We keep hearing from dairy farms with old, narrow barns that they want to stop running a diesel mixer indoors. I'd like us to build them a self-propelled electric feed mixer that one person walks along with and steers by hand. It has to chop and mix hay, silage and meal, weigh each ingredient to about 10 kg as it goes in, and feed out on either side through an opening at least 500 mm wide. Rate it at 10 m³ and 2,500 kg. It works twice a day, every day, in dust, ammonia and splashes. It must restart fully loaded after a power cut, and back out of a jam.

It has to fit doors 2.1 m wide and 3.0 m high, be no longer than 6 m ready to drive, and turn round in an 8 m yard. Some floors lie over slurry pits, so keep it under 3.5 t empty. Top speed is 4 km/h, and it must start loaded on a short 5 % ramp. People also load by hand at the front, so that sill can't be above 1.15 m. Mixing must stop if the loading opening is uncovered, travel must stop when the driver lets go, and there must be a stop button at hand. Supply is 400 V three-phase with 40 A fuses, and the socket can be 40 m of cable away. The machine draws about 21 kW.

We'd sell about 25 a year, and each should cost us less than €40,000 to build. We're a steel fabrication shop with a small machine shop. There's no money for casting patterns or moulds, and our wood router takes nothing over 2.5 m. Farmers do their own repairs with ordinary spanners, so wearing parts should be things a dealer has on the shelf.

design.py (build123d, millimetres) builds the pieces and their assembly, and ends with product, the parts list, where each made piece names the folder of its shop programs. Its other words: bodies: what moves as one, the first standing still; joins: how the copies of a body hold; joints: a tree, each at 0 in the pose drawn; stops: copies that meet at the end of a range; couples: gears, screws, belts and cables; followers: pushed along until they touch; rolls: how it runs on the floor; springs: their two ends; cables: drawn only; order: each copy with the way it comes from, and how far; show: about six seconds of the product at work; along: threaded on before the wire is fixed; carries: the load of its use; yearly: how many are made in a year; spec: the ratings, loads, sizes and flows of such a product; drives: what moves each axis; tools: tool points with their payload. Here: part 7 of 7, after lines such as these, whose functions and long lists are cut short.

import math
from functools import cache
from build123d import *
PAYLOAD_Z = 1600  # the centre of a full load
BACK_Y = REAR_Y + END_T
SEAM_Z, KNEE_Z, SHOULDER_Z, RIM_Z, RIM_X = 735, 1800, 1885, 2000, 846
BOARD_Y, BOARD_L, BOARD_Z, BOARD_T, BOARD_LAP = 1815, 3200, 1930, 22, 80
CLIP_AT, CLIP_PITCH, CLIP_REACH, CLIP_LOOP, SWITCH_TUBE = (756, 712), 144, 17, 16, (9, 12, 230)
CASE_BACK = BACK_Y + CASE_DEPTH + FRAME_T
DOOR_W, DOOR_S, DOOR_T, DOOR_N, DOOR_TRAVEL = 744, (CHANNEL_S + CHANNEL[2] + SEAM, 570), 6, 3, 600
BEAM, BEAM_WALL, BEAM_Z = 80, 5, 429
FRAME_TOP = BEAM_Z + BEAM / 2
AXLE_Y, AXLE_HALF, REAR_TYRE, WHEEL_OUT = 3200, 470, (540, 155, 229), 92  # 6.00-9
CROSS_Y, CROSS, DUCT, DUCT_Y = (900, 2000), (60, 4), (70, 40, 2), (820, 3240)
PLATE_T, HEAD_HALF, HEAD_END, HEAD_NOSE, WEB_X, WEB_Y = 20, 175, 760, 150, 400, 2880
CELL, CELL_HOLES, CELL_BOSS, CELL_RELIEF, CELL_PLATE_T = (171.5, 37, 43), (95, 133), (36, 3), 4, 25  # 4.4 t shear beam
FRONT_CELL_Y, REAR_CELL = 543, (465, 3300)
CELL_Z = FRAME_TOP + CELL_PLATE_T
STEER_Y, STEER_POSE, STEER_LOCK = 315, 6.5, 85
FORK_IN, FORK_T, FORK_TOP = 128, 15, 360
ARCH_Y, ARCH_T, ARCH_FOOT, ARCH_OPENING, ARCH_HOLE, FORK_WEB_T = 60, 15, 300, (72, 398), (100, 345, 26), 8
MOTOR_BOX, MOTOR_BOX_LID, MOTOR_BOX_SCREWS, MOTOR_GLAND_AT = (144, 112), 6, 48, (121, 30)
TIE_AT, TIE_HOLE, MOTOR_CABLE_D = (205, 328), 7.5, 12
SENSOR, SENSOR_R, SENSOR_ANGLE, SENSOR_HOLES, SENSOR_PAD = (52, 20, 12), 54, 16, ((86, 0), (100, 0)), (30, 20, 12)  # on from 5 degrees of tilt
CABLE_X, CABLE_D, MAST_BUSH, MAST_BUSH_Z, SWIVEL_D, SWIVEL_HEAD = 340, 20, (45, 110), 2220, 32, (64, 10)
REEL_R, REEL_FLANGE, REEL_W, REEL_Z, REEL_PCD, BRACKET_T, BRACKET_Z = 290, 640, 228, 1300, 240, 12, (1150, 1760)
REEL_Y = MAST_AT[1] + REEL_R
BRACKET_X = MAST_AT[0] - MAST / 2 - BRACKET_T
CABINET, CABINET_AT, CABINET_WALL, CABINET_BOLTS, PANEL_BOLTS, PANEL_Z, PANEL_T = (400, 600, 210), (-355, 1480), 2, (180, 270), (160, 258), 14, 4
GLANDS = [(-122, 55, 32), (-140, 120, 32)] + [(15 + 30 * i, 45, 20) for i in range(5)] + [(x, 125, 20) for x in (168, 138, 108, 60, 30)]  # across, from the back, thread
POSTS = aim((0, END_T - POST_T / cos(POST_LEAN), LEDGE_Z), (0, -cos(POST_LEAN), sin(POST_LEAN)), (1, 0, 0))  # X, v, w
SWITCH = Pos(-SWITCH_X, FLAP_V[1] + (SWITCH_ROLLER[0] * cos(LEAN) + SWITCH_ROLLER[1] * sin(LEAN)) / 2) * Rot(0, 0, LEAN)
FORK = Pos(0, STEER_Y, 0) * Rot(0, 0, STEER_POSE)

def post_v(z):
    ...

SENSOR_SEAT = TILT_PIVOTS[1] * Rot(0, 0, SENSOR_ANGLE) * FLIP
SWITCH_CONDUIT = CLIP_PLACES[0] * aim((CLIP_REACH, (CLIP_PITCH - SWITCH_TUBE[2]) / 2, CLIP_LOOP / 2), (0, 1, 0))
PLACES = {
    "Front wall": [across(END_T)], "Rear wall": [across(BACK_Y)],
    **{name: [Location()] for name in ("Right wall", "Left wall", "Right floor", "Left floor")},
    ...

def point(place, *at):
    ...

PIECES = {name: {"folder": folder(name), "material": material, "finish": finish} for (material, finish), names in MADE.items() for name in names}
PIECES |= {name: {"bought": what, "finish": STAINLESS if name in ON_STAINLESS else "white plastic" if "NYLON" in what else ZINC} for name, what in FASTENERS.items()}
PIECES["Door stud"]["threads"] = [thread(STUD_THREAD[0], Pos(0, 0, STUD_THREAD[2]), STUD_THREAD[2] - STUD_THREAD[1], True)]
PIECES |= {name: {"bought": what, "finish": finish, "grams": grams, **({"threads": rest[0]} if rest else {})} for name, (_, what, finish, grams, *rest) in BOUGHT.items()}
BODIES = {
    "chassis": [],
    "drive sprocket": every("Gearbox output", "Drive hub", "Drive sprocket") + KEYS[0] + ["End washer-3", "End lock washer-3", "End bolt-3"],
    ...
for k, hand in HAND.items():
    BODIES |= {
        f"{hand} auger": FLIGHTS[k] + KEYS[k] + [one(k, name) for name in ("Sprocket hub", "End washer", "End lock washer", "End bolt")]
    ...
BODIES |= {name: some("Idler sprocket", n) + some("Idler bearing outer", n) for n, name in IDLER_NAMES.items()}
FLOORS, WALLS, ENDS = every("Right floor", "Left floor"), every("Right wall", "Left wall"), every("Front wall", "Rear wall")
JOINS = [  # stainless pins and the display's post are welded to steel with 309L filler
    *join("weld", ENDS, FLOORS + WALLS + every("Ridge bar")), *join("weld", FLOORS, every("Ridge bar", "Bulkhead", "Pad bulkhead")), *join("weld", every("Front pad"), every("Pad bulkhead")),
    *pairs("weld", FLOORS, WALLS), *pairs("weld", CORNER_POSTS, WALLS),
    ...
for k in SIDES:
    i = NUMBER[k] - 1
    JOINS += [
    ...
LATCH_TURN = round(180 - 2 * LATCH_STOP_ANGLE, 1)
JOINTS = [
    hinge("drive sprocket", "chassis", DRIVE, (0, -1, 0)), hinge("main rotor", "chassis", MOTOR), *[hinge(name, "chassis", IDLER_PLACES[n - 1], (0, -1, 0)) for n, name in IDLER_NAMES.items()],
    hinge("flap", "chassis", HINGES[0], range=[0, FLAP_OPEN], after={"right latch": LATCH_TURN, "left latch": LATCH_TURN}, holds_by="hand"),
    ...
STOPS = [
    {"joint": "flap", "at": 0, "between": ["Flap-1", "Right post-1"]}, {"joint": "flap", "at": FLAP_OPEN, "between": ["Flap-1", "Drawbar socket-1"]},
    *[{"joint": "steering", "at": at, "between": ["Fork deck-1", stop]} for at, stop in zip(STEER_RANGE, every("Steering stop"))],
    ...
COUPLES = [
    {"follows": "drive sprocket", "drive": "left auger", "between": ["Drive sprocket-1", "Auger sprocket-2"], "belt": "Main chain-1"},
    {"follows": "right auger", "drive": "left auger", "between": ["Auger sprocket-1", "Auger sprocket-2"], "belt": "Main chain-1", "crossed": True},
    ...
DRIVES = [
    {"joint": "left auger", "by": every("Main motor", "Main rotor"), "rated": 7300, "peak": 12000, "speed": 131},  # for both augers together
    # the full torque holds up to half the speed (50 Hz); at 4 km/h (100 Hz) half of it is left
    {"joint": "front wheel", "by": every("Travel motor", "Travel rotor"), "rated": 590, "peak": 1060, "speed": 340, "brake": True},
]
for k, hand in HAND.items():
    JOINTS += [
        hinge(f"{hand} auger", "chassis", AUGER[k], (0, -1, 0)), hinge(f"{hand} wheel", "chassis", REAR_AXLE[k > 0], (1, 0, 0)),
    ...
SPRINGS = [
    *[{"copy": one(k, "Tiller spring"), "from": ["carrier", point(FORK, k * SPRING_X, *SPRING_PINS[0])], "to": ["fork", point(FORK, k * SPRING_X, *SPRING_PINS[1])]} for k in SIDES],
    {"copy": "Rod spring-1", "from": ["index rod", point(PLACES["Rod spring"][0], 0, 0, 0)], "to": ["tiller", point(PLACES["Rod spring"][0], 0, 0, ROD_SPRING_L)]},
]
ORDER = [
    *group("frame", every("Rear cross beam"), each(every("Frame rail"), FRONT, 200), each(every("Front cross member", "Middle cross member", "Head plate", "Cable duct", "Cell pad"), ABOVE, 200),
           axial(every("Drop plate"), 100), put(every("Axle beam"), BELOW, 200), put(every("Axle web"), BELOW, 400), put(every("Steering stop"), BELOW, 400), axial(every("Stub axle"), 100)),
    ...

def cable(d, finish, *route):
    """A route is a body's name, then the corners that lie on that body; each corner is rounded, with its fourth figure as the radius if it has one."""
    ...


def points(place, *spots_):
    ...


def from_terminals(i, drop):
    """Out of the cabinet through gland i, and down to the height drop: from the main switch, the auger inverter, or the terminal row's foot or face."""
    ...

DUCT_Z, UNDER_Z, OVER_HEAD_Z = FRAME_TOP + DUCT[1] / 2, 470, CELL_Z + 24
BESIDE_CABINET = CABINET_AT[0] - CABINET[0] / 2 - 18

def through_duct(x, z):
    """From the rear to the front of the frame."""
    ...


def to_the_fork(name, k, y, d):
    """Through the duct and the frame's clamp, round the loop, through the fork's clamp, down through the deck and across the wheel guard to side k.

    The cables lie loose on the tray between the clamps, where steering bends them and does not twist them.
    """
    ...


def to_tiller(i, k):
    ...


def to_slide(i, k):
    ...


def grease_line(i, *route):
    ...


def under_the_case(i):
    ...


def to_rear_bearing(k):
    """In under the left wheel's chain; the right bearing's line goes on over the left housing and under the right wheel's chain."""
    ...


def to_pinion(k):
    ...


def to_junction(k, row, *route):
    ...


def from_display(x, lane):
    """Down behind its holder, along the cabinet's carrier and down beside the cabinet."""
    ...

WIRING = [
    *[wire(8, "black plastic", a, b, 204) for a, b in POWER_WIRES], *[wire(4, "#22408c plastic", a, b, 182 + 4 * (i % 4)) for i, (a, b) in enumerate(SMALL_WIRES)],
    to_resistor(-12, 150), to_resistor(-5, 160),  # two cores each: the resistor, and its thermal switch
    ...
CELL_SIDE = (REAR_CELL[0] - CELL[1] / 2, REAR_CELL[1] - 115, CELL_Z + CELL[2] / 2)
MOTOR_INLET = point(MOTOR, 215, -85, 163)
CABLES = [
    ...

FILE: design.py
    cable(CABLE_D, "black rubber", *from_terminals(0, 900), (-100, CASE_BACK + 38, 900), (230, CASE_BACK + 38, 900), (BRACKET_X - 75, REEL_Y - 150, 900), (BRACKET_X - 75, REEL_Y, 950), (BRACKET_X - 75, REEL_Y, REEL_Z - 130)),
    cable(7, "black rubber", *from_terminals(11, 880), (-300, CASE_BACK + 38, 880), (245, CASE_BACK + 38, 880), (BRACKET_X - 50, REEL_Y - 150, 880), (BRACKET_X - 50, REEL_Y, 950), (BRACKET_X - 50, REEL_Y, REEL_Z - 130)),
    cable(CABLE_D, "black rubber", *from_terminals(1, MOTOR_INLET[2]), (CABINET_AT[0] - GLANDS[1][0], *MOTOR_INLET[1:]), MOTOR_INLET),
    cable(MOTOR_CABLE_D, "black rubber", *from_terminals(2, UNDER_Z), *to_the_fork("motor", -1, 16, MOTOR_CABLE_D),
          *points(FORK, (-ARCH_HOLE[0], 22, ARCH_HOLE[1] - 3), (-ARCH_HOLE[0], 125, ARCH_HOLE[1]), *[(-MOTOR_GLAND_AT[0], y, ARCH_HOLE[1] - 5) for y in (TIE_AT[0] - 25, TIE_AT[0] + 35)]),
          *points(PLACES["Motor gland"][0], (0, 0, 185), (0, 0, -10))),
    to_tiller(4, 1), to_tiller(3, -1), to_slide(5, 1), to_slide(6, -1),
    cable(5, "black rubber", *from_terminals(10, UNDER_Z - 16), *to_the_fork("sensor", 1, 2, 5), *points(FORK, (FORK_IN - 18, 2, 340), (FORK_IN - 18, 2, ARCH_FOOT - 12)),
          *points(SENSOR_SEAT, *[(SENSOR_R + SENSOR[0] + out, 0, SENSOR_PAD[2] + SENSOR[2] / 2) for out in (80, 0)])),
    cable(8, "#8a8d90 rubber", *from_terminals(7, 1060), (*from_display(-14, 0)[-1][:2], 1060), *from_display(-14, 0)[::-1]),
    cable(7, "#8a8d90 rubber", *from_terminals(8, 1100), (BESIDE_CABINET, CASE_BACK + 22, 1100), (BESIDE_CABINET, CASE_BACK + 22, 1450), (-RIM_X - 28, BACK_Y + 45, BOARD_Z - 15), (-RIM_X - 28, 280, BOARD_Z - 15),
          point(POSTS, -RIM_X - 28, post_v(BOARD_Z + 25), CLIP_LOOP / 2), *points(SWITCH_CONDUIT, (0, 0, SWITCH_TUBE[2] + 25), (0, 0, -8)), *points(POSTS * SWITCH, (0, 136, 13), (0, 126, 13))),
    cable(5, "black rubber", "chassis", *to_junction(-1, 1, (-CELL_SIDE[0], *CELL_SIDE[1:]), (60 - CELL_SIDE[0], *CELL_SIDE[1:]), (-350, AXLE_Y + 70, CELL_SIDE[2]))),
    cable(5, "black rubber", "chassis", *to_junction(1, -1, CELL_SIDE, (CELL_SIDE[0] - 60, *CELL_SIDE[1:]), (350, AXLE_Y + 70, CELL_SIDE[2]), (300, AXLE_Y + 70, BEAM_Z - 15))),
    cable(5, "black rubber", "chassis", *to_junction(1, 1, (0, FRONT_CELL_Y + CELL[0] - 19, CELL_SIDE[2]), (0, HEAD_END - 20, CELL_SIDE[2]), (0, DUCT_Y[0] - 15, DUCT_Z - 10), (0, AXLE_Y + 70, DUCT_Z - 10))),
    cable(5, "black rubber", "chassis", *to_junction(-1, -1, *from_display(14, 30), (*from_display(14, 30)[-1][:2], 900), (-400, CASE_BACK + 90, BEAM_Z - 15), (-400, AXLE_Y + 70, BEAM_Z - 15))),
    grease_line(0, *under_the_case(0), *to_pinion(1)), grease_line(1, *under_the_case(1), (-430, BACK_Y + 28, UNDER_Z - 20), *to_pinion(-1)),
    grease_line(2, *under_the_case(2), (60, BACK_Y + 20, UNDER_Z - 10), *through_duct(7, 10), *[(60, y, OVER_HEAD_Z) for y in (HEAD_END - 30, STEER_Y + 160)],
                (HEAD_HALF + 25, STEER_Y + 70, CELL_Z + 15), (HEAD_HALF + 10, STEER_Y + 40, FRAME_TOP - 15), (106, STEER_Y + 40, FRAME_TOP - 15)),
    grease_line(3, *to_rear_bearing(1)), grease_line(4, *to_rear_bearing(-1)),
    *WIRING,
]

product = {
    "name": "Self-propelled electric feed mixer, 10 m3",
    "yearly": 25,
    "pieces": PIECES, "bodies": BODIES, "joins": JOINS, "joints": JOINTS, "stops": STOPS, "couples": COUPLES, "springs": SPRINGS, "drives": DRIVES, "order": ORDER, "cables": CABLES,
    "followers": [{"joint": "switch plunger", "between": ["Switch plunger-1", "Flap-1"], "toward": 1}],
    "rolls": {"along": [0, -1, 0], "wheels": [["front wheel", "Front tyre-1"], ["right wheel", "Rear tyre-1"], ["left wheel", "Rear tyre-2"]], "driven_by": "front wheel"},
    "tools": [{"on": "Ridge bar-1", "at": [0, BACK_Y / 2, PAYLOAD_Z], "payload_kg": 2500}],
    "carries": [{"on": FLOORS, "newtons": 24500}],
    "show": [
        {"move": {"right latch": LATCH_TURN, "left latch": LATCH_TURN}, "seconds": 0.3}, {"move": {"flap": 110}, "seconds": 0.7},  # loading
        {"move": {"flap": 0}, "seconds": 0.6}, {"move": {"right latch": 0, "left latch": 0}, "seconds": 0.3},
        {"move": {"left auger": 120, "steering": -STEER_POSE, "tiller tilt": 8}, "seconds": 0.9, "steady": True},  # mixing
        {"move": {"left auger": 250, "right door": DOOR_TRAVEL, "left door": DOOR_TRAVEL}, "seconds": 1, "steady": True},  # feeding
        {"move": {"left auger": 450, "front wheel": 300, "sheave": -480, "reel": 200}, "seconds": 1.5, "steady": True},
        {"move": {"left auger": 600, "right door": 0, "left door": 0, "steering": 45, "tiller tilt": 0}, "seconds": 1.2, "steady": True},
    ],
    "spec": {"grams": 3_000_000,
             "volts": 400, "watts": 21_000, "loads": [{"in": "Case door-1", "bar": 0.03}]},  # a bath overfilled to 350 mm; its level plug leaves 45
}
